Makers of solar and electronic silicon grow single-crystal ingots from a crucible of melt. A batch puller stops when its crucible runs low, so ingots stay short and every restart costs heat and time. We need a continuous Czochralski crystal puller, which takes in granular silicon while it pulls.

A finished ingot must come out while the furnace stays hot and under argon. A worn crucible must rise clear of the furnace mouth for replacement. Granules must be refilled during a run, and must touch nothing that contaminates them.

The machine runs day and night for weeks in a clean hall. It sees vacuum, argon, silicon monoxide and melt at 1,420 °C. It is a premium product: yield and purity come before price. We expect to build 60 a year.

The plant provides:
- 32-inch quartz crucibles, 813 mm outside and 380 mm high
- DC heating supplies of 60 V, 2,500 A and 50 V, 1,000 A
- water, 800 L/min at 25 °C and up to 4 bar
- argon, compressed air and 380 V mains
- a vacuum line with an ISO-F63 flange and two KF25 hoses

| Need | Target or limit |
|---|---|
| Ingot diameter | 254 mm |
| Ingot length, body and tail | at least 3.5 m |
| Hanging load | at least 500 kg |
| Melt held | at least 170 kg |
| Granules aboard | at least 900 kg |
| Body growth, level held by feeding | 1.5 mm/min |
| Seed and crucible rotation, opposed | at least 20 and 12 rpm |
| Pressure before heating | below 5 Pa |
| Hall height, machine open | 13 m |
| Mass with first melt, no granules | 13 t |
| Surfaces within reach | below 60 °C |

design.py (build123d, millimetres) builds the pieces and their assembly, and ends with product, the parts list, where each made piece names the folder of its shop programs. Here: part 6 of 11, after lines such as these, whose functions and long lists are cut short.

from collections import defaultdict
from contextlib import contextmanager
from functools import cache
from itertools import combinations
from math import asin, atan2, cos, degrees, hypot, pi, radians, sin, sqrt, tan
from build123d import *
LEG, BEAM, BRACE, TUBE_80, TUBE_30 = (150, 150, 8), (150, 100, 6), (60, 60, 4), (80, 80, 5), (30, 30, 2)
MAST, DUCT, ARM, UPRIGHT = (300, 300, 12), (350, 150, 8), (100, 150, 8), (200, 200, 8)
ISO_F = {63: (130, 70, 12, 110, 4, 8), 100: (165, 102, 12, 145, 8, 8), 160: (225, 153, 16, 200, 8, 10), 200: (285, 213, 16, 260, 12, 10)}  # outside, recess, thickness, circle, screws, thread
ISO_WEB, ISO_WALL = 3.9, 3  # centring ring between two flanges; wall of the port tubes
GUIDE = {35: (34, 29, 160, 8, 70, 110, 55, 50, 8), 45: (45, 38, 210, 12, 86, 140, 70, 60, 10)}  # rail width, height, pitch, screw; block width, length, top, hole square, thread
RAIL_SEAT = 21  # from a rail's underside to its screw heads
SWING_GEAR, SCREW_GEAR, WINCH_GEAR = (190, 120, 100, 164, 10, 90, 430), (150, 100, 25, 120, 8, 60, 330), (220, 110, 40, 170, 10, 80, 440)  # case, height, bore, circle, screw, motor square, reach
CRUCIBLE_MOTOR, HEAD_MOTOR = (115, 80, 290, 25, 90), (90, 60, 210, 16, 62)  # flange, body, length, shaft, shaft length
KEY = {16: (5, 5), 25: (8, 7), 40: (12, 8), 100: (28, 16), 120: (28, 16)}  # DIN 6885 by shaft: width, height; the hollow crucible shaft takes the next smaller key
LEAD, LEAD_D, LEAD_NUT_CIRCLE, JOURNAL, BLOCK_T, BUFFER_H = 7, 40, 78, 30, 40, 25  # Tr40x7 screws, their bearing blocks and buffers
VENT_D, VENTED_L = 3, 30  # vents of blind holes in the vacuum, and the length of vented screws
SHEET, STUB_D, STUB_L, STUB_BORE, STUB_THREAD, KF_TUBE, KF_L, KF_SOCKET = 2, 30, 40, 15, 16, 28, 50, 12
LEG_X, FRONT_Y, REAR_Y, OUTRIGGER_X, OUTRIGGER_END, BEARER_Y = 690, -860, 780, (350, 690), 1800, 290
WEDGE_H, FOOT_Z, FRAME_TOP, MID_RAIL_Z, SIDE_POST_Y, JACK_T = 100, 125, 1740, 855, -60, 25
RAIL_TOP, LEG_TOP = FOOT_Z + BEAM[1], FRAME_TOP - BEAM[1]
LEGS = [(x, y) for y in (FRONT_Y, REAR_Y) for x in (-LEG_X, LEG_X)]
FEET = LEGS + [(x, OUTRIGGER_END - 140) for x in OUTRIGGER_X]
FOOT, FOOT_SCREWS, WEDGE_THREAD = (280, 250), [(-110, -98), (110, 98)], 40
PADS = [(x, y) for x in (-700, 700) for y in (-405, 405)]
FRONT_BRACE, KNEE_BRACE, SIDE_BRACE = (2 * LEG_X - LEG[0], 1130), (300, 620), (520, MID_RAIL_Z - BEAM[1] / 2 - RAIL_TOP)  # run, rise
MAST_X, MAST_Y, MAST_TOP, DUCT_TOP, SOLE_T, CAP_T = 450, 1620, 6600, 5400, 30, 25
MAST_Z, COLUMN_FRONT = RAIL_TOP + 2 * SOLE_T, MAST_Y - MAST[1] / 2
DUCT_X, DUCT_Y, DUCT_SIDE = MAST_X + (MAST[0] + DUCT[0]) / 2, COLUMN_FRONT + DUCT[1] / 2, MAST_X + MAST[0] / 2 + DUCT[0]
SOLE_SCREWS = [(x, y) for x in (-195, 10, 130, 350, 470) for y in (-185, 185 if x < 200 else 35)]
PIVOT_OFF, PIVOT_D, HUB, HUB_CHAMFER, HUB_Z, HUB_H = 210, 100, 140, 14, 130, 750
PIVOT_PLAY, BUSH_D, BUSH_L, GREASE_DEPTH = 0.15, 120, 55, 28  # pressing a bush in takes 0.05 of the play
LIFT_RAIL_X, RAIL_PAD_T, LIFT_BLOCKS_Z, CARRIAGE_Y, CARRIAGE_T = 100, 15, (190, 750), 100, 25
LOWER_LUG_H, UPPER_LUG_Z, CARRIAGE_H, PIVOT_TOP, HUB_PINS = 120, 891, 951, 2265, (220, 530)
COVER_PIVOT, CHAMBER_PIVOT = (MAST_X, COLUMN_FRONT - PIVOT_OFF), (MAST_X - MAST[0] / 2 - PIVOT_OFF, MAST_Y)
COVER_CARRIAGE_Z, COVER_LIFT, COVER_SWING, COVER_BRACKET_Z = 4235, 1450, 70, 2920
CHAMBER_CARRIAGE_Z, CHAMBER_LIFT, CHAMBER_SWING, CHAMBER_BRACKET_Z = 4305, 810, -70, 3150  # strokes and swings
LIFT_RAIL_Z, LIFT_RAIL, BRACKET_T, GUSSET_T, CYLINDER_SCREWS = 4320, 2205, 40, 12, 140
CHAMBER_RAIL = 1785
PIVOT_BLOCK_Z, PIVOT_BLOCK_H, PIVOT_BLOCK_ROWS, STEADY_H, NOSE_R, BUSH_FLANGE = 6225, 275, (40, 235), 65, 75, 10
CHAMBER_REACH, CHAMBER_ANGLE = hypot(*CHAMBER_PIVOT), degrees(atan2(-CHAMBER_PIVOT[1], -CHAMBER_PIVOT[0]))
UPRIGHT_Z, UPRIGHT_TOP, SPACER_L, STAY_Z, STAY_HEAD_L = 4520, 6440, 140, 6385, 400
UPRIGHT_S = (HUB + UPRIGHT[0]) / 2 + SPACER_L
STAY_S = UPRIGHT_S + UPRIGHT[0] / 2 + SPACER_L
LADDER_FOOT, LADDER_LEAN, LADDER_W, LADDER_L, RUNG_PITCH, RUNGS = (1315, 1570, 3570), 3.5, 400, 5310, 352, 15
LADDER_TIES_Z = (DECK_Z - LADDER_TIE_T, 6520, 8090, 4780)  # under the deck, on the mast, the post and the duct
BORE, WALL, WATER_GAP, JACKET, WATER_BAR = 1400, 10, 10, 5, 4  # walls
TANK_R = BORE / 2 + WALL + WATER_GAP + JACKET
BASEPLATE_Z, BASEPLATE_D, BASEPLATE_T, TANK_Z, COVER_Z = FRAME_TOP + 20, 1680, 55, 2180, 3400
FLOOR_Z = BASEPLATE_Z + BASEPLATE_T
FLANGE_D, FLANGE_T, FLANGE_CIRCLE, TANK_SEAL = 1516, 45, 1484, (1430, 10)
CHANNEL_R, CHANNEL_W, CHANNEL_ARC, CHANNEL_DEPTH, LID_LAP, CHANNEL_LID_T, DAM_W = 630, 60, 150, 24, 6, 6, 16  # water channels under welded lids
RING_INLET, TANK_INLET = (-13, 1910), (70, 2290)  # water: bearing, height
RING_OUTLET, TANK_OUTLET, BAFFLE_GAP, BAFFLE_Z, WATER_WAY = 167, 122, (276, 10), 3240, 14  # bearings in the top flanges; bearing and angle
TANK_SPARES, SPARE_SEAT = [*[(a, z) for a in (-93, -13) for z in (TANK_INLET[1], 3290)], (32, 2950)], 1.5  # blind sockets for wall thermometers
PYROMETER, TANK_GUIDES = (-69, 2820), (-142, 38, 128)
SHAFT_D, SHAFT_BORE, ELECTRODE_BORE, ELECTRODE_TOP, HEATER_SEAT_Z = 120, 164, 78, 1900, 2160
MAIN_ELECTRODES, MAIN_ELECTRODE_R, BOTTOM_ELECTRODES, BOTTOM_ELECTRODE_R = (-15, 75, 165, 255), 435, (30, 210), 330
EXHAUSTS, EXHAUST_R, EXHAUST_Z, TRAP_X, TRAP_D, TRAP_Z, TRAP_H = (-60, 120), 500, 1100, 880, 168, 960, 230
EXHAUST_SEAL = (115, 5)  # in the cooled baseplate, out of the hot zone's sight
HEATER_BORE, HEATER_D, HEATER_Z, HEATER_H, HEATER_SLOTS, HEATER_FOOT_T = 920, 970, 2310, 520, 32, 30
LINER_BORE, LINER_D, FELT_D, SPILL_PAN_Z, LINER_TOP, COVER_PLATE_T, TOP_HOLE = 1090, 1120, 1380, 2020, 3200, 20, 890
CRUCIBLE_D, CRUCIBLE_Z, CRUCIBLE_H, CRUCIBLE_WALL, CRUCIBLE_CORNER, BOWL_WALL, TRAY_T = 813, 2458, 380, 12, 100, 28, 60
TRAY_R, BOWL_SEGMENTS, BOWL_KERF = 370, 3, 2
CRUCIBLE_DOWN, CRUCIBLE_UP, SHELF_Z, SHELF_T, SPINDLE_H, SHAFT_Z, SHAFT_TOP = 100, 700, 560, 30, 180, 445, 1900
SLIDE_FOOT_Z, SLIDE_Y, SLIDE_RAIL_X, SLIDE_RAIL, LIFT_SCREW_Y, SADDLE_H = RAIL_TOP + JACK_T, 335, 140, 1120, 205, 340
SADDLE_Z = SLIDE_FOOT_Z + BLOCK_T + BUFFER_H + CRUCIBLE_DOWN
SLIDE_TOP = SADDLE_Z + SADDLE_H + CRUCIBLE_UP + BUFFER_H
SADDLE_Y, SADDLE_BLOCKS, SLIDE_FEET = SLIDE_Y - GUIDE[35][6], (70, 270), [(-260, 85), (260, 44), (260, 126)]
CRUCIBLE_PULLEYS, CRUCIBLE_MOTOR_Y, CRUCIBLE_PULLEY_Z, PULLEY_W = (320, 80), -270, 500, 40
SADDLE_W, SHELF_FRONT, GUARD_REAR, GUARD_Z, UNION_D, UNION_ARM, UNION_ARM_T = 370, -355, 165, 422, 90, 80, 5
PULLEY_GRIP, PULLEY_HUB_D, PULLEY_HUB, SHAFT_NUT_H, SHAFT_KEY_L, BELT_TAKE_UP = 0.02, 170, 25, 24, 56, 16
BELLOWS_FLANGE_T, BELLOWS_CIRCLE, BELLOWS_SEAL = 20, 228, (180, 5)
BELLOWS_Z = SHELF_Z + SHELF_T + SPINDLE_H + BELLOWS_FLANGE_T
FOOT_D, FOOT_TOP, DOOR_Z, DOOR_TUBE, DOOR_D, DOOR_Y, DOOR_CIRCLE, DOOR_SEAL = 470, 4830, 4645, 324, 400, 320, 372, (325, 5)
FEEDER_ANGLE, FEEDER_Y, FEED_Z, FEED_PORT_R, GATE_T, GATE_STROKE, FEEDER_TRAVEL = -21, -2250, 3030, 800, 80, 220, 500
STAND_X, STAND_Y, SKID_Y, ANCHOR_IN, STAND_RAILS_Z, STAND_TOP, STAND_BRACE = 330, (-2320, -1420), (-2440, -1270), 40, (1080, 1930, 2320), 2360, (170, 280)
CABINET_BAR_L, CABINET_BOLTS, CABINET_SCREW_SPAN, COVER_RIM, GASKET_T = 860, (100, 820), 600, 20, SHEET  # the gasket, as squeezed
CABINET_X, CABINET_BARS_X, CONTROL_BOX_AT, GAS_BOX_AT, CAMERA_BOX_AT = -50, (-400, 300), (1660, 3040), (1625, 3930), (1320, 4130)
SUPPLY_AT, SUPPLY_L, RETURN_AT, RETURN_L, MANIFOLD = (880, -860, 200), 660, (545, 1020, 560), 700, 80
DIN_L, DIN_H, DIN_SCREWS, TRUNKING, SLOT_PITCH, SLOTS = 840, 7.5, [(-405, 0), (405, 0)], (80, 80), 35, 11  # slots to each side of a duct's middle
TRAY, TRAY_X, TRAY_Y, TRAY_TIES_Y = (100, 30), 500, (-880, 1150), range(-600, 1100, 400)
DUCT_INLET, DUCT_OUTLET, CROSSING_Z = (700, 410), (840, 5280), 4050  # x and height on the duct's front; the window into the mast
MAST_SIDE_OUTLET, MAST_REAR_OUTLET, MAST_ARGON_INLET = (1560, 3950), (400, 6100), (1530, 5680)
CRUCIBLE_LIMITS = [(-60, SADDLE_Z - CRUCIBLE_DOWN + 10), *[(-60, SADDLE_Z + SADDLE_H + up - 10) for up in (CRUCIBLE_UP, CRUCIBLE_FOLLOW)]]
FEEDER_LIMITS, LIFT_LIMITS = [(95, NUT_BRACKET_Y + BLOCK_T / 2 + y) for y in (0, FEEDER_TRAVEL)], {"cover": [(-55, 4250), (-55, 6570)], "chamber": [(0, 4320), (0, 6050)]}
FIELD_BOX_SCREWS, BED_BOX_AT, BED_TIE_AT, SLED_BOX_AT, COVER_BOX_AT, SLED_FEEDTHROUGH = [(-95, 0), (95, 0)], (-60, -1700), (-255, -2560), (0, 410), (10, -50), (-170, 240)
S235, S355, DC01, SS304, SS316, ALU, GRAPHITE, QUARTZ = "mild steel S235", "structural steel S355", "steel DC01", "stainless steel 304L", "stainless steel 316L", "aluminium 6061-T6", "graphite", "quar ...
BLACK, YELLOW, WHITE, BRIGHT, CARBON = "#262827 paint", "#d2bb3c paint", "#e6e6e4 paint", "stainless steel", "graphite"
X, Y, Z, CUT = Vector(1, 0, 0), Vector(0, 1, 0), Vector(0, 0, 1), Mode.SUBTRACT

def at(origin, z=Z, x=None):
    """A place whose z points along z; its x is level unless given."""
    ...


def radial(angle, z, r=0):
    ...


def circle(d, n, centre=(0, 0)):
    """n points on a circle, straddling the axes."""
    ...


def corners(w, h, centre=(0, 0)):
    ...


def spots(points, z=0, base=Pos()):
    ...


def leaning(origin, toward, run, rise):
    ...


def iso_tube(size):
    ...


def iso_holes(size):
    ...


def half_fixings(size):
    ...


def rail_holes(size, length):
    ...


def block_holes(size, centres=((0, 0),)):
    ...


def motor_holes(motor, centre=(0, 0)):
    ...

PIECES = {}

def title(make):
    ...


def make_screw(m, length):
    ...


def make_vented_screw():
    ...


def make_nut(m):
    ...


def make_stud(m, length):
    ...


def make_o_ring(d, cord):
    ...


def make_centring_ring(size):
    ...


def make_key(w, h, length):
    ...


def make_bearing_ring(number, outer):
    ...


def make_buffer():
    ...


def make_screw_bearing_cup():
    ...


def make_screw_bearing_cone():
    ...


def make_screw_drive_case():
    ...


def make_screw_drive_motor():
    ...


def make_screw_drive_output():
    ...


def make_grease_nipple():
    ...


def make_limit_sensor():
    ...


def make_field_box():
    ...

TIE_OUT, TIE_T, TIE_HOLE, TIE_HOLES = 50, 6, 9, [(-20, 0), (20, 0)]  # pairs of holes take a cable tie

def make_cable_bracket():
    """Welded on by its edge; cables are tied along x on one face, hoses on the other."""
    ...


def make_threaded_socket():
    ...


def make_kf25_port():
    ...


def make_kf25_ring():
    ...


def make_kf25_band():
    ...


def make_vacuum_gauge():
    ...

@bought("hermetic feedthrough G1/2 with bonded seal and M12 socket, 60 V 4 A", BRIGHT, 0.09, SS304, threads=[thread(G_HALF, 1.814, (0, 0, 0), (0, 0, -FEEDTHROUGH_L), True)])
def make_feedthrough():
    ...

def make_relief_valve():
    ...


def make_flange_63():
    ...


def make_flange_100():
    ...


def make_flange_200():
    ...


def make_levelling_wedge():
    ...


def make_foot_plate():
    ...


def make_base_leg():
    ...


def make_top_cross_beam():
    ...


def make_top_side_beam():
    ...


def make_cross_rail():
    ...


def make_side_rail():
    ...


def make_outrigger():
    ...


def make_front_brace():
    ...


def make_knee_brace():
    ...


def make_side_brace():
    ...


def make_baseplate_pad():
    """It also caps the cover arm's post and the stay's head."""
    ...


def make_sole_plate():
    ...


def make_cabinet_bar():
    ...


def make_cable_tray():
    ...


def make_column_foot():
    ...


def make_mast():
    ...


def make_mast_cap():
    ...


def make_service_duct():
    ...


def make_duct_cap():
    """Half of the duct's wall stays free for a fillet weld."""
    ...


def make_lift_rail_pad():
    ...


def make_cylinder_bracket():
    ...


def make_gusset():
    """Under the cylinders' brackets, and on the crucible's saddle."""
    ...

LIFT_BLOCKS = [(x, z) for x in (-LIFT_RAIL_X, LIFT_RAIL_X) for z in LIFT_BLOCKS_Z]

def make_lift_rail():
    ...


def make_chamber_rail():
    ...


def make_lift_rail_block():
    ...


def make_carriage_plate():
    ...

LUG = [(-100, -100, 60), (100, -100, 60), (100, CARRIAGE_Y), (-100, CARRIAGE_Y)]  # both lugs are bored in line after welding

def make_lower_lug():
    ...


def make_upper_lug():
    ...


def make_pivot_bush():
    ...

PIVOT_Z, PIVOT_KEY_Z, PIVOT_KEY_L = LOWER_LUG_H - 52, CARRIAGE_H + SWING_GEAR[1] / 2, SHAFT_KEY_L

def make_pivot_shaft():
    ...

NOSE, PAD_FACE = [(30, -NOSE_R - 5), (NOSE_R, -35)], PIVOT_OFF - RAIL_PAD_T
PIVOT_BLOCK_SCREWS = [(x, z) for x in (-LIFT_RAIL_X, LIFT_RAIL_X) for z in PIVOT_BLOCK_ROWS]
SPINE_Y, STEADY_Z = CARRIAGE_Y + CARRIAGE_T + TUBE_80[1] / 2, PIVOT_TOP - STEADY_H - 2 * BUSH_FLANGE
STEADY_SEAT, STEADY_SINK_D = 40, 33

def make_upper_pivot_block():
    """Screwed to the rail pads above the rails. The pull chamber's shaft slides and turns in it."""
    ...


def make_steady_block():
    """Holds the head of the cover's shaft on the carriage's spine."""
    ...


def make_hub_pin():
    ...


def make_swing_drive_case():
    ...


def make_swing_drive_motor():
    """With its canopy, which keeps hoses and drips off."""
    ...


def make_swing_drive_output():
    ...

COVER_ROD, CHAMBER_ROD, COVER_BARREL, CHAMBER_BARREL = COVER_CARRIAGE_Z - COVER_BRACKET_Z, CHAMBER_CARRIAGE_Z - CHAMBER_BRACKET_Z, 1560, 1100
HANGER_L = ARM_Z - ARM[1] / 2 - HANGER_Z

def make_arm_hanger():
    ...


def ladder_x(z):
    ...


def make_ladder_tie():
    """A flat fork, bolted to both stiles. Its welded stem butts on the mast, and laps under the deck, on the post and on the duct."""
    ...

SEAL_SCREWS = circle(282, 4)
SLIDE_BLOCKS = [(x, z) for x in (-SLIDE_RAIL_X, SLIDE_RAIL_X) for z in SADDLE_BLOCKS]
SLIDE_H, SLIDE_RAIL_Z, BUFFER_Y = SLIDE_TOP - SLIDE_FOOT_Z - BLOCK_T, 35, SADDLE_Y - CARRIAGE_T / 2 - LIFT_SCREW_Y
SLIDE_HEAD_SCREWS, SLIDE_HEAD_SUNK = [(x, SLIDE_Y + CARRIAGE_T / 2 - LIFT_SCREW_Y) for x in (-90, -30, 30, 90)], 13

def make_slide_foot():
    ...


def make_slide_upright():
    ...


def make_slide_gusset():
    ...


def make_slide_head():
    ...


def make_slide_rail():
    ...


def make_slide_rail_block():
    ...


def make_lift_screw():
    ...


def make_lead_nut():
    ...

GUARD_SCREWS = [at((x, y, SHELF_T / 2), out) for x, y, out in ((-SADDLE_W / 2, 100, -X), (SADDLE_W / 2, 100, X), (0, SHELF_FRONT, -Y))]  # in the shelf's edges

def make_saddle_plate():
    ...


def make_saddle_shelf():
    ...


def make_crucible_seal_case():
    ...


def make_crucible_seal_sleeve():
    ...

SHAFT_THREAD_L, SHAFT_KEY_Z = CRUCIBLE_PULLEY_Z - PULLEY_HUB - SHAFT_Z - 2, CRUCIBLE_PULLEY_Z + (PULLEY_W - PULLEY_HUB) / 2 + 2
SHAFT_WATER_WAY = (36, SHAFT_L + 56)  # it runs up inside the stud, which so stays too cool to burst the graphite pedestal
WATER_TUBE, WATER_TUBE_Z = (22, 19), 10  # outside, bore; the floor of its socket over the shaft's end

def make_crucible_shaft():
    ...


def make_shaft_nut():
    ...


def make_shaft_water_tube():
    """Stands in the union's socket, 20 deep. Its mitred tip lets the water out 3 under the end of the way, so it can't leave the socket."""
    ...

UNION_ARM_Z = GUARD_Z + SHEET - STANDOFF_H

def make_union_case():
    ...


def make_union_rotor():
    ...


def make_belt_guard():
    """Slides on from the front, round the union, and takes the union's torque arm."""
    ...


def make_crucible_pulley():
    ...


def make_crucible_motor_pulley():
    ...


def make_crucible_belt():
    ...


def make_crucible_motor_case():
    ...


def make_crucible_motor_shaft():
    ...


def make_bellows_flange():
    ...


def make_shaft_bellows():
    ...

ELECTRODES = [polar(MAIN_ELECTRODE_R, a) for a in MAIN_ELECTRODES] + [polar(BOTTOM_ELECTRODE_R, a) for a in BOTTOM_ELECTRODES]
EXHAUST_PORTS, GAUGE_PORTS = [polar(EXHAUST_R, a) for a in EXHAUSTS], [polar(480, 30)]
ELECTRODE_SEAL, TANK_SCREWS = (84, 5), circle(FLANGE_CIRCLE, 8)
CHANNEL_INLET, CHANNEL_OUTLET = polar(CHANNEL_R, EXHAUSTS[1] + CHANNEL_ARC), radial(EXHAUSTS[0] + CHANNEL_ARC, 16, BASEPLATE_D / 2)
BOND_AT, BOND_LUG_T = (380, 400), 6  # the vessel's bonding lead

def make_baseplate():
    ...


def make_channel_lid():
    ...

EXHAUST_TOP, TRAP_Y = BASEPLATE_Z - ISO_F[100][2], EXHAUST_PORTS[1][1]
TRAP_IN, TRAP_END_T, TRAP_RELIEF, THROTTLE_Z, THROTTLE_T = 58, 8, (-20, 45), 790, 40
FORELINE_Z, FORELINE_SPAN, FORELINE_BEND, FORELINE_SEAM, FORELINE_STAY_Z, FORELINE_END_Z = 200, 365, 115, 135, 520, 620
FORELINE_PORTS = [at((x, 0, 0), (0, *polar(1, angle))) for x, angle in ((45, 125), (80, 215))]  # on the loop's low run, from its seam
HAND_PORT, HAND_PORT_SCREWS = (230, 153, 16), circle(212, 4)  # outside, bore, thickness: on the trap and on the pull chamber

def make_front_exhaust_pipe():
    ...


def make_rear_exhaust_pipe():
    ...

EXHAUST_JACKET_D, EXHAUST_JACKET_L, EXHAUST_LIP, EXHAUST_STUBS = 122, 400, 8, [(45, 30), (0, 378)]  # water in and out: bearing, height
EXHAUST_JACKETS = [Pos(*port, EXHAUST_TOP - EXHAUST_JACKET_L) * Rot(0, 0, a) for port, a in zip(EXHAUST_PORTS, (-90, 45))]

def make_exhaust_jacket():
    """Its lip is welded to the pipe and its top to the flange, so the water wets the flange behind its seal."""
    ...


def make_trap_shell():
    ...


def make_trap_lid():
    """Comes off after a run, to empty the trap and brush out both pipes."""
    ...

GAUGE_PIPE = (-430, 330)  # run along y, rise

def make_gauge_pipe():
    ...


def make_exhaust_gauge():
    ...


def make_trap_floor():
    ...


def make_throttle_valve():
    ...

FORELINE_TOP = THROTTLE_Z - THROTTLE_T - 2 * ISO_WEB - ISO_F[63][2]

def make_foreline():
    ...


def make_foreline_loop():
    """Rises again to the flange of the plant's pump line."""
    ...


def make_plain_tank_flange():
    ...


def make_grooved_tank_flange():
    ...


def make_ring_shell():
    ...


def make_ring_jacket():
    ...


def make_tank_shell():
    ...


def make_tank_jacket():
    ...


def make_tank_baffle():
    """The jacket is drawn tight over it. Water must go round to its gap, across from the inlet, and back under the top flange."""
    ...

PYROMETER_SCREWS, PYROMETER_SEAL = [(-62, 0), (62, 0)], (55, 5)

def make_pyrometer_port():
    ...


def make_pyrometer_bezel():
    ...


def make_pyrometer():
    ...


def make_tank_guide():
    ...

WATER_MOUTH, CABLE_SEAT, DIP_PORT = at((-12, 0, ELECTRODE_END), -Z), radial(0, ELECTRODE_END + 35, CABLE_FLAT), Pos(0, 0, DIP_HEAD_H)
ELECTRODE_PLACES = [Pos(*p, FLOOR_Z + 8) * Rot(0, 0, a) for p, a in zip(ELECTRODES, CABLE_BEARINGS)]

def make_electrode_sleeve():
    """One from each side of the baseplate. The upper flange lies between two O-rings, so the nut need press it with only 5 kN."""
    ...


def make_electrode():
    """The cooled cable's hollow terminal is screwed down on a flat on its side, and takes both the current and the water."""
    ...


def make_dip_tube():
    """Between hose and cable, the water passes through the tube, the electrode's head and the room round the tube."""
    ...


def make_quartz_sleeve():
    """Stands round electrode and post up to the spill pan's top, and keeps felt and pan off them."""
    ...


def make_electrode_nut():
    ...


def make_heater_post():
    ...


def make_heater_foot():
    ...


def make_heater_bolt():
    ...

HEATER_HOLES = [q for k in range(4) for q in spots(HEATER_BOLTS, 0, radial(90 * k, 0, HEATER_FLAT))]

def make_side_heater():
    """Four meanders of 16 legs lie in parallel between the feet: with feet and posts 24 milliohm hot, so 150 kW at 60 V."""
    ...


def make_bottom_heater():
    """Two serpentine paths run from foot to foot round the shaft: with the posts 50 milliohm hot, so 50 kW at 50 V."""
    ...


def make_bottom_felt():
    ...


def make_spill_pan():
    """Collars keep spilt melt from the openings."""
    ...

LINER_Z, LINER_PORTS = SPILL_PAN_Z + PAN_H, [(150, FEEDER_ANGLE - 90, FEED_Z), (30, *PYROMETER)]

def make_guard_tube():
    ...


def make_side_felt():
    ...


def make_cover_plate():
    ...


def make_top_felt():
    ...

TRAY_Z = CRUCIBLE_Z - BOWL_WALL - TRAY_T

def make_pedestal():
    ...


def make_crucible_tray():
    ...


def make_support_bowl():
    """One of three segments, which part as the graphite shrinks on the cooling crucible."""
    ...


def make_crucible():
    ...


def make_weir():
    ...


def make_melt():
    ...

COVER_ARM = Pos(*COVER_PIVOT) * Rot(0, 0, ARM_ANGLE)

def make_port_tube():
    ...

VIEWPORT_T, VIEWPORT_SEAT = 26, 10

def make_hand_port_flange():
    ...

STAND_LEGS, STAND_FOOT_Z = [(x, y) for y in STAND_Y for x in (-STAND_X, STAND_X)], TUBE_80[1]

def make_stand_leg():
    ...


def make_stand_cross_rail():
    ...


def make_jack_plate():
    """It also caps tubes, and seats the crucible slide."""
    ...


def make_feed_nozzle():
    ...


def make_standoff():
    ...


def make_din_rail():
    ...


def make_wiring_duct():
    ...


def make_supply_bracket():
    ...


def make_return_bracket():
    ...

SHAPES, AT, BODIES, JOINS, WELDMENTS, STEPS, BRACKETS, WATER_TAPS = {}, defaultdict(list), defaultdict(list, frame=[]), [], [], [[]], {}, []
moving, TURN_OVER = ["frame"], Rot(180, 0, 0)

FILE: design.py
def standard(name, sold_as, shape, **more):
    PIECES[name], SHAPES[name] = {"bought": sold_as, **more}, shape
    return name


def put(piece, *places, way=Z, travel=200, body=None, join=None, together=False, **how):
    """Adds copies and their step. way: where they come from, or 1 or -1 along their own z; join: (kind, a partner for each)."""
    name = piece if isinstance(piece, str) else title(piece)
    SHAPES.setdefault(name, piece)
    copies = []
    for place in places:
        AT[name].append(place)
        copies.append(f"{name}-{len(AT[name])}")
        if not together:
            source = Plane(place).z_dir * way if isinstance(way, int) else way
            STEPS[-1].append({"put": [], **(how or {"from": [round(v, 6) + 0.0 for v in source], "travel": travel})})
        STEPS[-1][-1]["put"].append(copies[-1])
    BODIES[body or moving[-1]] += copies
    if join:
        JOINS.extend([c, join[1][k % len(join[1])], join[0]] for k, c in enumerate(copies))
    return copies


@contextmanager
def on(body):
    moving.append(body)
    yield
    moving.pop()


@contextmanager
def group(name, way=Z, travel=300, welded=False, **how):
    """What is put inside is built aside and goes in as one."""
    STEPS.append([])
    yield
    steps = STEPS.pop()
    if welded:
        WELDMENTS.append([c for step in steps for c in step["put"]])
    STEPS[-1] += [{"group": name, "steps": steps}, {"put": ["@" + name], **(how or {"from": tuple(way), "travel": travel})}]


def fasten(name, points, z, base, travel, aside, body=None, onward=()):
    """aside: behind a flange they come in from that far to its side; onward: their way through a closed room, from the hole outward."""
    turn = Plane(base)
    for x, y in points:
        out, side = (turn.x_dir * x + turn.y_dir * y) * (30 / (hypot(x, y) or 1)), turn.x_dir * (aside if x > 0 else -aside)
        moves = [*((out, side) if aside else ()), *onward]
        how = {"path": [tuple(v) for v in (turn.z_dir * travel, *moves)]} if moves else {}
        put(name, base * Pos(x, y, z), way=1, travel=travel, body=body, **how)


def screws(m, length, points, z=0, base=Pos(), travel=0, aside=0, body=None, onward=()):
    name = standard(f"Screw M{m}x{length}", f"ISO4762 M{m}x{length}", lambda: make_screw(m, length))
    fasten(name, points, z, base, travel or length + 2, aside, body, onward)


def vented_screws(points, z=0, base=Pos(), onward=()):
    fasten(make_vented_screw, points, z, base, VENTED_L + 2, 0, onward=onward)


def nuts(m, points, z=0, base=Pos(), travel=12):
    fasten(standard(f"Nut M{m}", f"ISO4032 M{m}", lambda: make_nut(m), material=SS316, finish=BRIGHT), points, z, base, travel, 0)


def studs(m, length, places):
    put(standard(f"Stud M{m}x{length}", f"ROD M{m}x{length}", lambda: make_stud(m, length)), *places)


def o_ring(seal, *faces, lies_on=None, way=1):
    """lies_on: the grooved copy, where the joint opens in use."""
    name = standard("Seal {}x{}".format(*seal), "ORING {}x{}".format(*seal), lambda: make_o_ring(*seal), material="rubber FKM")
    put(name, *[face * Pos(0, 0, -0.38 * seal[1]) for face in faces], way=way, travel=20, join=lies_on and ("rests", [lies_on]))


def centring_ring(size, *faces, **how):
    name = standard(f"Centring ring {size}", f"centring ring ISO{size} with FKM O-ring", lambda: make_centring_ring(size), material="aluminium and steel", finish="aluminium", grams=size // 2)
    put(name, *faces, **{"way": 1, "travel": 20, **how})


def key(shaft, length, place, body=None):
    size = "{}x{}x{}".format(*KEY[shaft], length)
    name = standard("Key " + size, "parallel key DIN 6885 A " + size, lambda: make_key(*KEY[shaft], length), material="steel C45", finish="steel")
    return put(name, place * Pos(shaft / 2 - 0.6 * KEY[shaft][1], 0), way=Plane(place).x_dir, travel=20, body=body)


def bearing(number, place, outer, inner, way=1):
    """outer, inner: the body of that ring, and the copy that it is pressed to."""
    for side, (body, seat) in (("outer", outer), ("inner", inner)):
        name = standard(f"Bearing {number} {side} ring", f"BEARING {number}", lambda side=side: make_bearing_ring(number, side == "outer"))
        put(name, place, way=way, travel=30, body=body, join=("press", [seat]), together=side == "inner")


def screw_bearing(face, seat, body, screw):
    put(make_screw_bearing_cup, face * Pos(0, 0, -17), way=1, travel=30, body="frame", join=("press", [seat]))
    put(make_screw_bearing_cone, face * Pos(0, 0, -17), body=body, join=("press", [screw]), together=True)


def screw_drive(face, body):
    key(SCREW_GEAR[2], 50, face * Pos(0, 0, SCREW_GEAR[1] - 45), body)
    put(make_screw_drive_case, face * Rot(0, 0, 180), way=1, travel=110)
    put(make_screw_drive_motor, face * Rot(0, 0, 180), together=True)
    put(make_screw_drive_output, face, body=body, together=True)
    screws(8, 120, circle(SCREW_GEAR[3], 4), SCREW_GEAR[1], face)


def guides(size, length, rail, carriage, starts, blocks, body, end=-1):
    """The carriages are run on from that end of the rail."""
    for start in starts:
        put(rail, start, way=1)
        screws(GUIDE[size][3], 35, rail_holes(size, length), RAIL_SEAT, start, 80)
        for y in blocks[::end]:
            put(carriage, start * Pos(0, y), body=body, way=Plane(start).y_dir * end, travel=(length - y if end > 0 else y) + 80)


def glaze(size, face, frame, glass):
    centring_ring(size, face)
    put(frame, face * Pos(0, 0, ISO_WEB), way=1, travel=40)
    put(glass, face * Pos(0, 0, ISO_WEB + VIEWPORT_SEAT), together=True)


def panel_parts(piece, nut, *places):
    put(piece, *places, way=1, travel=40)
    put(nut, *[p * TURN_OVER * Pos(0, 0, SHEET) for p in places], way=1, travel=35)


def clamp_on(port, piece=make_vacuum_gauge, travel=300):
    """A unit on a KF25 port."""
    face = place_of(port) * Pos(0, 0, KF_L)
    put(make_kf25_ring, face, way=1, travel=travel)
    unit = put(piece, face * Pos(0, 0, ISO_WEB), way=1, travel=travel)
    band = put(make_kf25_band, face * Pos(0, 0, ISO_WEB / 2), join=("clamp", [port]), in_place="opened")
    JOINS.append([*band, *unit, "clamp"])


def fit_halves(half, size, place, hole, *glands):
    halves = [place * Rot(0, 0, a) * at((size[0] / 2, 0, size[2] / 2), -X, Z) for a in (0, 180)]
    with group(title(half).lower(), Plane(place).z_dir, welded=True):
        walls = put(half, *halves, way=-1)
    screws(8, 20, half_fixings(size), SHEET, place, size[2])
    for piece, q, wall in zip(glands, halves, walls):
        put(piece, q * hole, way=1, travel=20, join=("snap", [wall]))


def cable_bracket(name, point, out, along=Z, base=Pos(), join=None):
    place = base * at(point, along.cross(out), along)
    BRACKETS[name] = put(make_cable_bracket, place, way=Plane(place).y_dir, travel=20, join=join)[0]


def field_box(place, **how):
    put(make_field_box, place, way=1, travel=40, **how)
    screws(5, 12, FIELD_BOX_SCREWS, 3, place)


def din_rail(place, *units):
    """units: (piece, the slots that its copies face)."""
    rail = put(make_din_rail, place, way=1)
    screws(5, 12, DIN_SCREWS, 1, place)
    for piece, at_slots in units:
        put(piece, *[place * Pos(k * SLOT_PITCH, 0, DIN_H) for k in at_slots], way=1, travel=280, join=("snap", rail))


def wiring_duct(place):
    put(make_wiring_duct, place, way=1, travel=280)
    screws(5, 12, DIN_SCREWS, 2, place, 280)


def stubs(d, wall, ports, base=Pos()):
    put(make_threaded_socket, *[base * radial(a, z, d / 2 - wall) for a, z in ports], way=1)


def mitred_frame(long, short, x0, x1, y0, y1, z):
    put(long, at((x1, y0, z), -X), at((x0, y1, z), X))
    put(short, at((x0, y0, z), Y), at((x1, y1, z), -Y))


def fit_base():
    half, low = LEG[0] / 2, FOOT_Z + BEAM[1] / 2
    put(make_levelling_wedge, *spots(FEET))
    with group("base frame", welded=True):
        put(make_foot_plate, *spots(FEET, WEDGE_H))
        put(make_base_leg, *spots(LEGS, FOOT_Z))
        put(make_side_rail, *[at((x, FRONT_Y + half, low), Y) for x in (-LEG_X, LEG_X)])
        put(make_cross_rail, *[at((half - LEG_X, y, low), X) for y in (FRONT_Y, BEARER_Y, REAR_Y)])
        put(make_outrigger, *[at((x, REAR_Y + half, low), Y) for x in OUTRIGGER_X])
        put(make_stand_cross_rail, Pos(LEG_X, SIDE_POST_Y, RAIL_TOP))  # a post, cut as the feeder stand's rails
        put(make_side_brace, leaning((LEG_X, SIDE_POST_Y + 100, RAIL_TOP), Y, *SIDE_BRACE))
        put(make_side_rail, at((LEG_X, FRONT_Y + half, MID_RAIL_Z), Y))
        put(make_front_brace, leaning((half - LEG_X, FRONT_Y, RAIL_TOP + 105), X, *FRONT_BRACE))
        put(make_knee_brace, leaning((LEG_X, FRONT_Y + half, LEG_TOP - KNEE_BRACE[1]), Y, *KNEE_BRACE))
        mitred_frame(make_top_cross_beam, make_top_side_beam, -LEG_X, LEG_X, FRONT_Y, REAR_Y, LEG_TOP + BEAM[1] / 2)
        put(make_baseplate_pad, *spots(PADS, FRAME_TOP))
        put(make_sole_plate, Pos(MAST_X, MAST_Y, RAIL_TOP))
        put(make_jack_plate, *spots(SLIDE_FEET, RAIL_TOP, Pos(0, LIFT_SCREW_Y)))
        put(make_cabinet_bar, *[at((x, FRONT_Y - half, RAIL_TOP + CABINET_BAR_L / 2), Y) for x in CABINET_BARS_X], way=-Y)
        put(make_supply_bracket, *SUPPLY_BRACKETS, way=X)
        put(make_return_bracket, RETURN_BRACKET)
        put(make_cable_tray, Pos(TRAY_X, 0, RAIL_TOP), travel=40)
        cable_bracket("union anchor", (40 - LEG_X, -520, RAIL_TOP), Z, Y)
    for foot in spots(FEET):
        screws(20, 60, FOOT_SCREWS, FOOT_Z, foot)


def fit_crucible_drive():
    screw, deck, shelf = Pos(0, LIFT_SCREW_Y), SLIDE_FOOT_Z + BLOCK_T, SHELF_Z + SHELF_T
    saddle, motor = at((0, SADDLE_Y, SADDLE_Z), -Y), at((0, CRUCIBLE_MOTOR_Y, shelf), -Z)
    with group("crucible slide", welded=True):
        put(make_slide_foot, screw * Pos(0, 0, SLIDE_FOOT_Z))
        put(make_slide_upright, at((0, SLIDE_Y + CARRIAGE_T, deck), -Y))
        put(make_slide_gusset, *[at((x, SLIDE_Y, deck), -X) for x in (-200, 220)])
        cable_bracket("slide foot", (100, LIFT_SCREW_Y + 165, SLIDE_FOOT_Z + 10), Y, X)
        for name, z in (("slide low", 650), ("slide high", 1250)):
            cable_bracket(name, (-220, SLIDE_Y + TIE_T, z), -X)
    screws(20, 60, SLIDE_FEET, deck, screw)
    put(make_limit_sensor, *[at((x, SLIDE_Y + CARRIAGE_T, z), -Y) for x, z in CRUCIBLE_LIMITS], way=-1, travel=90)
    guides(35, SLIDE_RAIL, make_slide_rail, make_slide_rail_block, [at((x, SLIDE_Y, deck + SLIDE_RAIL_Z), -Y) for x in (-SLIDE_RAIL_X, SLIDE_RAIL_X)],
           [SADDLE_Z + z - deck - SLIDE_RAIL_Z for z in SADDLE_BLOCKS], "saddle", 1)
    screw_bearing(screw * Pos(0, 0, deck), "Slide foot-1", "lift screw", "Lift screw-1")
    put(make_buffer, screw * Pos(0, BUFFER_Y, deck), travel=30)
    with on("saddle"):
        with group("saddle with nut", -Y):
            with group("saddle", welded=True):
                put(make_saddle_plate, saddle)
                put(make_saddle_shelf, Pos(0, 0, SHELF_Z), way=-Y)
                put(make_gusset, *[at((x, SADDLE_Y - CARRIAGE_T, shelf), -X) for x in (GUSSET_T - SADDLE_W / 2, SADDLE_W / 2)], way=-Y)
            put(make_lead_nut, screw * Pos(0, 0, SHELF_Z), way=-Z, travel=70)
            screws(8, 35, circle(LEAD_NUT_CIRCLE, 4), 15, screw * at((0, 0, SHELF_Z), -Z))
        screws(8, 35, block_holes(35, SLIDE_BLOCKS), CARRIAGE_T, saddle, 100)
    put(make_lift_screw, screw * Pos(0, 0, deck), travel=400, body="lift screw")
    with group("slide head"):
        put(make_slide_head, screw * Pos(0, 0, SLIDE_TOP))
        screw_bearing(screw * at((0, 0, SLIDE_TOP), -Z), "Slide head-1", "lift screw", "Lift screw-1")
        put(make_buffer, screw * at((0, BUFFER_Y, SLIDE_TOP), -Z), way=1)
    screws(12, 50, SLIDE_HEAD_SCREWS, SLIDE_TOP + BLOCK_T - SLIDE_HEAD_SUNK, screw)
    screw_drive(screw * Pos(0, 0, SLIDE_TOP + BLOCK_T), "lift screw")
    with on("saddle"):
        put(make_crucible_seal_case, Pos(0, 0, shelf))
        put(make_crucible_seal_sleeve, Pos(0, 0, shelf), body="crucible", together=True)
        screws(12, 50, SEAL_SCREWS, shelf + 20, travel=400)
        put(make_crucible_motor_case, motor)
        output = put(make_crucible_motor_shaft, motor, body="crucible motor", together=True)
        screws(10, 40, motor_holes(CRUCIBLE_MOTOR), SHELF_T, motor)
    with on("crucible"):
        with group("crucible shaft", travel=400):
            put(make_crucible_shaft, Pos(0, 0, SHAFT_Z))
            put(make_shaft_water_tube, Pos(0, 0, SHAFT_Z + WATER_TUBE_Z), way=-Z, travel=SHAFT_WATER_WAY[1], join=("rests", ["Union rotor-1"]))
        key(SHAFT_D, SHAFT_KEY_L, Pos(0, 0, SHAFT_KEY_Z))
        put(make_crucible_pulley, Pos(0, 0, CRUCIBLE_PULLEY_Z), way=-Z, travel=100)
        put(make_shaft_nut, at((0, 0, CRUCIBLE_PULLEY_Z - PULLEY_HUB), -Z), way=1, travel=40)  # clamps pulley and seal sleeve against the shaft's collar
        put(make_union_rotor, Pos(0, 0, SHAFT_Z), way=-Z, travel=40)
        put(make_union_case, Pos(0, 0, SHAFT_Z), body="saddle", together=True)
    put(make_crucible_motor_pulley, Pos(0, CRUCIBLE_MOTOR_Y, CRUCIBLE_PULLEY_Z), way=-Z, travel=50, body="crucible motor", join=("press", output))
    put(make_crucible_belt, Pos(0, 0, CRUCIBLE_PULLEY_Z) * Rot(0, 0, -90), body="saddle", in_place="wound")
    with on("saddle"):
        with group("belt guard", -Y, 350):
            guard = put(make_belt_guard, Pos(0, 0, GUARD_Z))
            put(make_standoff, at((UNION_ARM, 0, GUARD_Z + SHEET), -Z), way=-1, travel=20, join=("press", guard))
        for edge in GUARD_SCREWS:
            screws(8, 20, [(0, 0)], SHEET, Pos(0, 0, SHELF_Z) * edge)
        screws(5, 12, [(UNION_ARM, 0)], UNION_ARM_T, at((0, 0, UNION_ARM_Z), -Z))


def fit_baseplate():
    under, trap = at((0, 0, BASEPLATE_Z), -Z), Pos(TRAP_X, TRAP_Y)
    mouth = trap * Pos(0, 0, TRAP_Z + TRAP_H)
    gauge = mouth * Pos(0, *GAUGE_PIPE)
    below = lambda points, z=BASEPLATE_Z: [at((*p, z), -Z) for p in points]
    with group("shaft bellows"):
        put(make_bellows_flange, at((0, 0, BELLOWS_Z), -Z), body="saddle")
        bellows = put(make_shaft_bellows, Pos(0, 0, BELLOWS_Z))
        put(make_bellows_flange, Pos(0, 0, BASEPLATE_Z - BELLOWS_FLANGE_T), join=("weld", bellows))
        with on("saddle"):
            o_ring(BELLOWS_SEAL, at((0, 0, BELLOWS_Z - BELLOWS_FLANGE_T), -Z))
    screws(8, 35, circle(BELLOWS_CIRCLE, 6), BELLOWS_Z, travel=250, aside=200, body="saddle")
    o_ring(BELLOWS_SEAL, Pos(0, 0, BASEPLATE_Z))
    with group("baseplate", welded=True):
        put(make_baseplate, Pos(0, 0, BASEPLATE_Z))
        put(make_channel_lid, Pos(0, 0, BASEPLATE_Z), way=-Z)
        put(make_threaded_socket, *below([CHANNEL_INLET], BASEPLATE_Z + CHANNEL_LID_T), way=1)
        put(make_kf25_port, *below(GAUGE_PORTS, BASEPLATE_Z + KF_SOCKET), way=1)
    screws(16, 70, PADS, FLOOR_Z)
    clamp_on("Kf25 port-1")
    screws(8, 35, circle(BELLOWS_CIRCLE, 6), BELLOWS_FLANGE_T, under, 250)
    o_ring(EXHAUST_SEAL, *below(EXHAUST_PORTS))
    with group("exhaust", welded=True, path=[[0, 0, -140], [0, 100, 0], [1400, 0, 0]]):
        put(make_trap_shell, trap * Pos(0, 0, TRAP_Z))
        put(make_front_exhaust_pipe, Pos(*EXHAUST_PORTS[0], EXHAUST_TOP), way=-Y)
        put(make_rear_exhaust_pipe, Pos(*EXHAUST_PORTS[1], EXHAUST_TOP), way=-X)
        for jacket in EXHAUST_JACKETS:
            put(make_exhaust_jacket, jacket, travel=EXHAUST_JACKET_L + 10)
            stubs(EXHAUST_JACKET_D, ISO_WALL, EXHAUST_STUBS, jacket)
        put(make_flange_100, *spots(EXHAUST_PORTS, EXHAUST_TOP))
        put(make_hand_port_flange, mouth * Pos(0, 0, -HAND_PORT[2]))
        put(make_trap_floor, trap * Pos(0, 0, TRAP_Z - TRAP_END_T), way=-Z)
        put(make_port_tube, trap * Pos(0, 0, THROTTLE_Z + ISO_F[63][2]), way=-Z)
        put(make_flange_63, trap * at((0, 0, THROTTLE_Z + ISO_F[63][2]), -Z), way=1)
    for port in below(EXHAUST_PORTS, EXHAUST_TOP):
        screws(8, 35, iso_holes(100), 0, port, 200, 20)
    o_ring(BELLOWS_SEAL, mouth)
    with group("trap lid", welded=True, path=[[0, 0, 20], [300, 0, 0]]):
        put(make_trap_lid, mouth)
        put(make_gauge_pipe, mouth)
        put(make_threaded_socket, gauge)
    screws(8, 20, HAND_PORT_SCREWS, TRAP_END_T, mouth)
    put(make_exhaust_gauge, gauge * Pos(0, 0, STUB_L), travel=20)
    put(make_relief_valve, mouth * Pos(*TRAP_RELIEF, TRAP_END_T), travel=20)
    outlet, loop = trap * at((0, 0, THROTTLE_Z), -Z), trap * Pos(FORELINE_SEAM, 0, FORELINE_Z)
    ports = [loop * q * Pos(0, 0, ISO_F[63][1] / 2 - 4) for q in FORELINE_PORTS]
    centring_ring(63, outlet)
    put(make_throttle_valve, trap * Pos(0, 0, THROTTLE_Z - ISO_WEB - THROTTLE_T), way=-Z)
    screws(8, 35, iso_holes(63), THROTTLE_Z + ISO_F[63][2], trap, 130)
    centring_ring(63, outlet * Pos(0, 0, ISO_WEB + THROTTLE_T))
    with group("foreline", -Z, 30, welded=True):
        put(make_foreline, trap * Pos(0, 0, FORELINE_TOP))
        put(make_foreline_loop, loop, way=X)
        put(make_threaded_socket, *ports, way=1, travel=40)
        put(make_arm_hanger, trap * at(((FORELINE_SPAN - HANGER_L) / 2, -(iso_tube(63) + TUBE_80[0]) / 2, FORELINE_STAY_Z), X), way=-Y)  # a stay across both legs, cut as the cover arm's hanger
        put(make_flange_63, trap * Pos(0, 0, FORELINE_TOP), trap * Pos(FORELINE_SPAN, 0, FORELINE_END_Z), way=1)
    screws(8, 35, iso_holes(63), 0, trap * at((0, 0, FORELINE_TOP), -Z))
    put(make_relief_valve, *[port * Pos(0, 0, STUB_L) for port in ports], way=1, travel=20)  # they vent the line if oxide flares in the plant's filter
    o_ring(ELECTRODE_SEAL, *spots(ELECTRODES, FLOOR_Z))
    put(make_electrode_sleeve, *spots(ELECTRODES, FLOOR_Z))
    o_ring(ELECTRODE_SEAL, *ELECTRODE_PLACES)
    for k, place in enumerate(ELECTRODE_PLACES, 1):
        with group(f"electrode {k}", travel=280):
            put(make_electrode, place)
            put(make_dip_tube, place * WATER_MOUTH * Rot(0, 0, 30), way=1, travel=250)
    put(make_electrode_sleeve, *below(ELECTRODES), way=1, travel=230)
    put(make_electrode_nut, *below(ELECTRODES, BASEPLATE_Z - 8), way=1, travel=195)
    screws(12, 35, [(0, 0)], BOND_LUG_T, *below([BOND_AT]), 250)


def fit_tank():
    for name, z0, z1, inner, outer, inlet, outlet in (("lower ring", FLOOR_Z, TANK_Z, make_ring_shell, make_ring_jacket, RING_INLET, RING_OUTLET), ("tank", TANK_Z, COVER_Z, make_tank_shell, make_tank_jacket, TANK_INLET, TANK_OUTLET)):
        o_ring(TANK_SEAL, Pos(0, 0, z0))
        with group(name, welded=True):
            put(make_plain_tank_flange, Pos(0, 0, z0))
            put(inner, Pos(0, 0, z0 + FLANGE_T))
            if name == "tank":
                put(make_tank_baffle, Pos(0, 0, BAFFLE_Z) * Rot(0, 0, BAFFLE_GAP[0] + BAFFLE_GAP[1] / 2))
            put(outer, Pos(0, 0, z0 + FLANGE_T), travel=z1 - z0)
            put(make_grooved_tank_flange, Pos(0, 0, z1 - FLANGE_T) * Rot(0, 0, outlet - RING_OUTLET))
            stubs(2 * TANK_R, JACKET, [inlet])
            if name == "tank":
                stubs(2 * TANK_R, SPARE_SEAT, TANK_SPARES)
                put(make_feed_nozzle, radial(FEEDER_ANGLE - 90, FEED_Z), way=1)
                put(make_flange_200, radial(FEEDER_ANGLE - 90, FEED_Z, FEED_PORT_R - ISO_F[200][2]), way=1)
                put(make_pyrometer_port, radial(*PYROMETER, BORE / 2), way=1)
            else:
                put(make_tank_guide, *[Rot(0, 0, a) * at((FLANGE_D / 2, 20, z1 - FLANGE_T), -Y) for a in TANK_GUIDES])
        screws(16, 70, TANK_SCREWS, z0 + FLANGE_T)
    window = radial(*PYROMETER, BORE / 2 + 46)
    o_ring(PYROMETER_SEAL, window)
    put(make_pyrometer_bezel, window, way=1)
    screws(8, 20, PYROMETER_SCREWS, 12, window)
    put(make_pyrometer, window * Pos(0, 0, 12), way=1, travel=10)


def fit_hot_zone():
    heater = Pos(0, 0, HEATER_Z) * Rot(0, 0, MAIN_ELECTRODES[0])
    put(make_quartz_sleeve, *spots(ELECTRODES, FLOOR_Z), join=("rests", ["Baseplate-1"]))
    felt = put(make_bottom_felt, Pos(0, 0, FLOOR_Z), join=("rests", ["Baseplate-1"]))
    pan = put(make_spill_pan, Pos(0, 0, SPILL_PAN_Z), join=("rests", felt))
    put(make_heater_post, *spots(ELECTRODES, ELECTRODE_TOP))
    put(make_bottom_heater, Pos(0, 0, HEATER_SEAT_Z) * Rot(0, 0, BOTTOM_ELECTRODES[0]))
    with group("side heater"):
        put(make_side_heater, heater)
        put(make_heater_foot, *[Rot(0, 0, a) * Pos(MAIN_ELECTRODE_R, 0, HEATER_SEAT_Z) for a in MAIN_ELECTRODES], way=-Z)
        put(make_heater_bolt, *[heater * q * Pos(0, 0, HEATER_FOOT_T) for q in HEATER_HOLES], way=1)
    for x, y in ELECTRODES:
        put(make_heater_bolt, Pos(x, y, HEATER_SEAT_Z + HEATER_FOOT_T), path=[(0, 0, 55), (-x / 5, -y / 5, 0), (0, 0, 1300)])
    tube = put(make_guard_tube, Pos(0, 0, LINER_Z), join=("rests", pan))
    put(make_side_felt, Pos(0, 0, SPILL_PAN_Z), join=("rests", felt))
    lid = put(make_cover_plate, Pos(0, 0, LINER_TOP), join=("rests", tube))
    put(make_top_felt, Pos(0, 0, LINER_TOP + COVER_PLATE_T), join=("rests", lid))
    with on("crucible"):
        put(make_pedestal, Pos(0, 0, SHAFT_TOP))
        tray = put(make_crucible_tray, Pos(0, 0, TRAY_Z))
        bowl = put(make_support_bowl, *[Pos(0, 0, TRAY_Z + TRAY_T) * Rot(0, 0, k * 360 / BOWL_SEGMENTS) for k in range(BOWL_SEGMENTS)], join=("rests", tray))
        crucible = put(make_crucible, Pos(0, 0, CRUCIBLE_Z))
        JOINS.extend([*crucible, segment, "rests"] for segment in bowl)
        put(make_melt, Pos(0, 0, CRUCIBLE_Z + CRUCIBLE_WALL), join=("rests", crucible))
        put(make_weir, Pos(0, 0, CRUCIBLE_Z + CRUCIBLE_WALL), join=("rests", crucible))


LIFTS = {"cover": (Pos(*COVER_PIVOT), COVER_CARRIAGE_Z, COVER_BRACKET_Z), "chamber": (Pos(*CHAMBER_PIVOT) * Rot(0, 0, -90), CHAMBER_CARRIAGE_Z, CHAMBER_BRACKET_Z)}
LIFT_RAILS = {"cover": (make_lift_rail, LIFT_RAIL), "chamber": (make_chamber_rail, CHAMBER_RAIL)}
CHAMBER_ARM = Pos(*CHAMBER_PIVOT) * Rot(0, 0, CHAMBER_ANGLE)
CAMERA_PLACE = COVER_ARM * at((CAMERA_BOX_AT[0], ARM[0] / 2, CAMERA_BOX_AT[1]), Y)
BEAM_PADS = [CHAMBER_ARM * at((UPRIGHT_S + UPRIGHT[0] / 2, 0, DOOR_Z), X, Z), CHAMBER_ARM * at((STAY_S, 0, STAY_Z), X)]

SUPPLY_BRACKETS = [Pos(SUPPLY_AT) * at((0, MANIFOLD / 2 + 10, z), -Y) for z in (100, 500)]
RETURN_BRACKET = Pos(RETURN_AT) * at((0, MANIFOLD / 2 + 10, 0), -Y)


def ladder_ties(*heights):
    put(make_ladder_tie, *[Pos(ladder_x(z), LADDER_FOOT[1], z) for z in heights], way=X)


def fit_column():
    with group("column", welded=True):
        put(make_column_foot, Pos(MAST_X, MAST_Y, MAST_Z - SOLE_T))
        put(make_mast, Pos(MAST_X, MAST_Y, MAST_Z))
        put(make_service_duct, Pos(DUCT_X, DUCT_Y, MAST_Z), way=X)
        put(make_mast_cap, Pos(MAST_X, MAST_Y, MAST_TOP))
        put(make_duct_cap, Pos(DUCT_X, DUCT_Y, DUCT_TOP), way=X)
        for name, (lift, _, bracket) in LIFTS.items():
            out = -Plane(lift).y_dir
            put(make_lift_rail_pad, *[lift * at((x, PIVOT_OFF, LIFT_RAIL_Z), -Y) for x in (-LIFT_RAIL_X, LIFT_RAIL_X)], way=out)
            put(make_cylinder_bracket, lift * Pos(0, 0, bracket - BRACKET_T), way=out)
            put(make_gusset, *[lift * at((x, PIVOT_OFF, bracket - BRACKET_T), -X, -Z) for x in (GUSSET_T - 90, 90)], way=out)
        ladder_ties(*LADDER_TIES_Z[1::2])
        cable_bracket("cover anchor", (DUCT_OUTLET[0], COLUMN_FRONT, 5060), -Y)
        cable_bracket("chamber anchor", (MAST_X - MAST[0] / 2, COLUMN_FRONT + 26, 3720), -X)
        cable_bracket("swing anchor", (MAST_REAR_OUTLET[0], MAST_Y + MAST[1] / 2, 5900), Y)
    screws(20, 60, SOLE_SCREWS, MAST_Z, Pos(MAST_X, MAST_Y))


def fit_lift(name, cylinder, piston, arm, build_arm, drive):
    (lift, z, bracket), (rail, length) = LIFTS[name], LIFT_RAILS[name]
    carriage, swing, out = lift * Pos(0, 0, z), arm * Pos(0, 0, z), -Plane(lift).y_dir
    back = carriage * at((0, CARRIAGE_Y + CARRIAGE_T, 0), -Y)
    guides(45, length, rail, make_lift_rail_block, [lift * at((x, PIVOT_OFF - RAIL_PAD_T, LIFT_RAIL_Z), -Y) for x in (-LIFT_RAIL_X, LIFT_RAIL_X)],
           [z + v - LIFT_RAIL_Z for v in LIFT_BLOCKS_Z], name + " carriage")
    put(make_limit_sensor, *[lift * at((x, PIVOT_OFF - 4, v), -Y) for x, v in LIFT_LIMITS[name]], way=1, travel=30)
    put(cylinder, lift * Pos(0, 0, bracket), travel=COVER_BARREL + 50)
    put(piston, lift * Pos(0, 0, bracket), body=name + " carriage", together=True)
    screws(16, 70, corners(CYLINDER_SCREWS, CYLINDER_SCREWS), bracket + 30, lift)
    with on(name + " carriage"):
        with group(name + " carriage", travel=60, welded=True):
            put(make_carriage_plate, back)
            lower = put(make_lower_lug, carriage, way=out)
            upper = put(make_upper_lug, carriage * Pos(0, 0, UPPER_LUG_Z), way=out)
            if name == "cover":
                put(make_stand_leg, carriage * Pos(0, SPINE_Y, STEADY_Z - JACK_T - STAND_TOP + STAND_FOOT_Z), way=-out)  # a spine between the rails, cut as the feeder stand's legs
                put(make_jack_plate, carriage * Pos(0, SPINE_Y, STEADY_Z - JACK_T))
        screws(10, 40, block_holes(45, LIFT_BLOCKS), CARRIAGE_T, back)
        put(make_pivot_bush, carriage * Pos(0, 0, LOWER_LUG_H), carriage * at((0, 0, UPPER_LUG_Z), -Z), way=1, join=("press", lower + upper))
        put(make_grease_nipple, *[carriage * at((0, LUG[0][1], v), -Y) for v in (LOWER_LUG_H - GREASE_DEPTH, UPPER_LUG_Z + GREASE_DEPTH)], way=1, travel=15)
    with on(name):
        with group(name + " arm", Plane(lift).x_dir):
            hub = build_arm(swing * Pos(0, 0, HUB_Z), Plane(arm).x_dir)
        put(make_pivot_shaft, swing * Pos(0, 0, PIVOT_Z), travel=CARRIAGE_H)
        put(make_hub_pin, *[swing * at((0, -HUB / 2, HUB_Z + v), Y) for v in HUB_PINS], way=-1, travel=150, join=("press", hub))
        key(PIVOT_D, PIVOT_KEY_L, swing * Pos(0, 0, PIVOT_KEY_Z))
        put(make_swing_drive_output, swing * Pos(0, 0, CARRIAGE_H), travel=1400)
    for piece in (make_swing_drive_case, make_swing_drive_motor):
        put(piece, carriage * Pos(0, 0, CARRIAGE_H) * drive, body=name + " carriage", together=True)
    screws(10, 140, circle(SWING_GEAR[3], 4), CARRIAGE_H + SWING_GEAR[1], carriage, body=name + " carriage")


def bushed_block(piece, place, *faces, **how):
    with group(title(piece).lower(), **how):
        seat = put(piece, place)
        put(make_pivot_bush, *[place * face for face in faces], way=1, join=("press", seat))
        put(make_grease_nipple, *[place * at((0, NOSE[0][1], (face * Pos(0, 0, -GREASE_DEPTH)).position.Z), -Y) for face in faces], way=1, travel=15)


def fit_shaft_heads():
    """Each block is slipped over its shaft, finds its own line, and is then screwed down."""
    pivot, steady = LIFTS["chamber"][0] * Pos(0, 0, PIVOT_BLOCK_Z), LIFTS["cover"][0] * Pos(0, 0, COVER_CARRIAGE_Z + STEADY_Z)
    bushed_block(make_upper_pivot_block, pivot, Pos(0, 0, PIVOT_BLOCK_H), TURN_OVER, travel=450)
    screws(12, 35, PIVOT_BLOCK_SCREWS, RAIL_SEAT, pivot * at((0, PAD_FACE, 0), -Y))
    with on("cover carriage"):
        bushed_block(make_steady_block, steady, Pos(0, 0, STEADY_H))
        screws(20, 60, [(0, SPINE_Y)], STEADY_SEAT, steady)
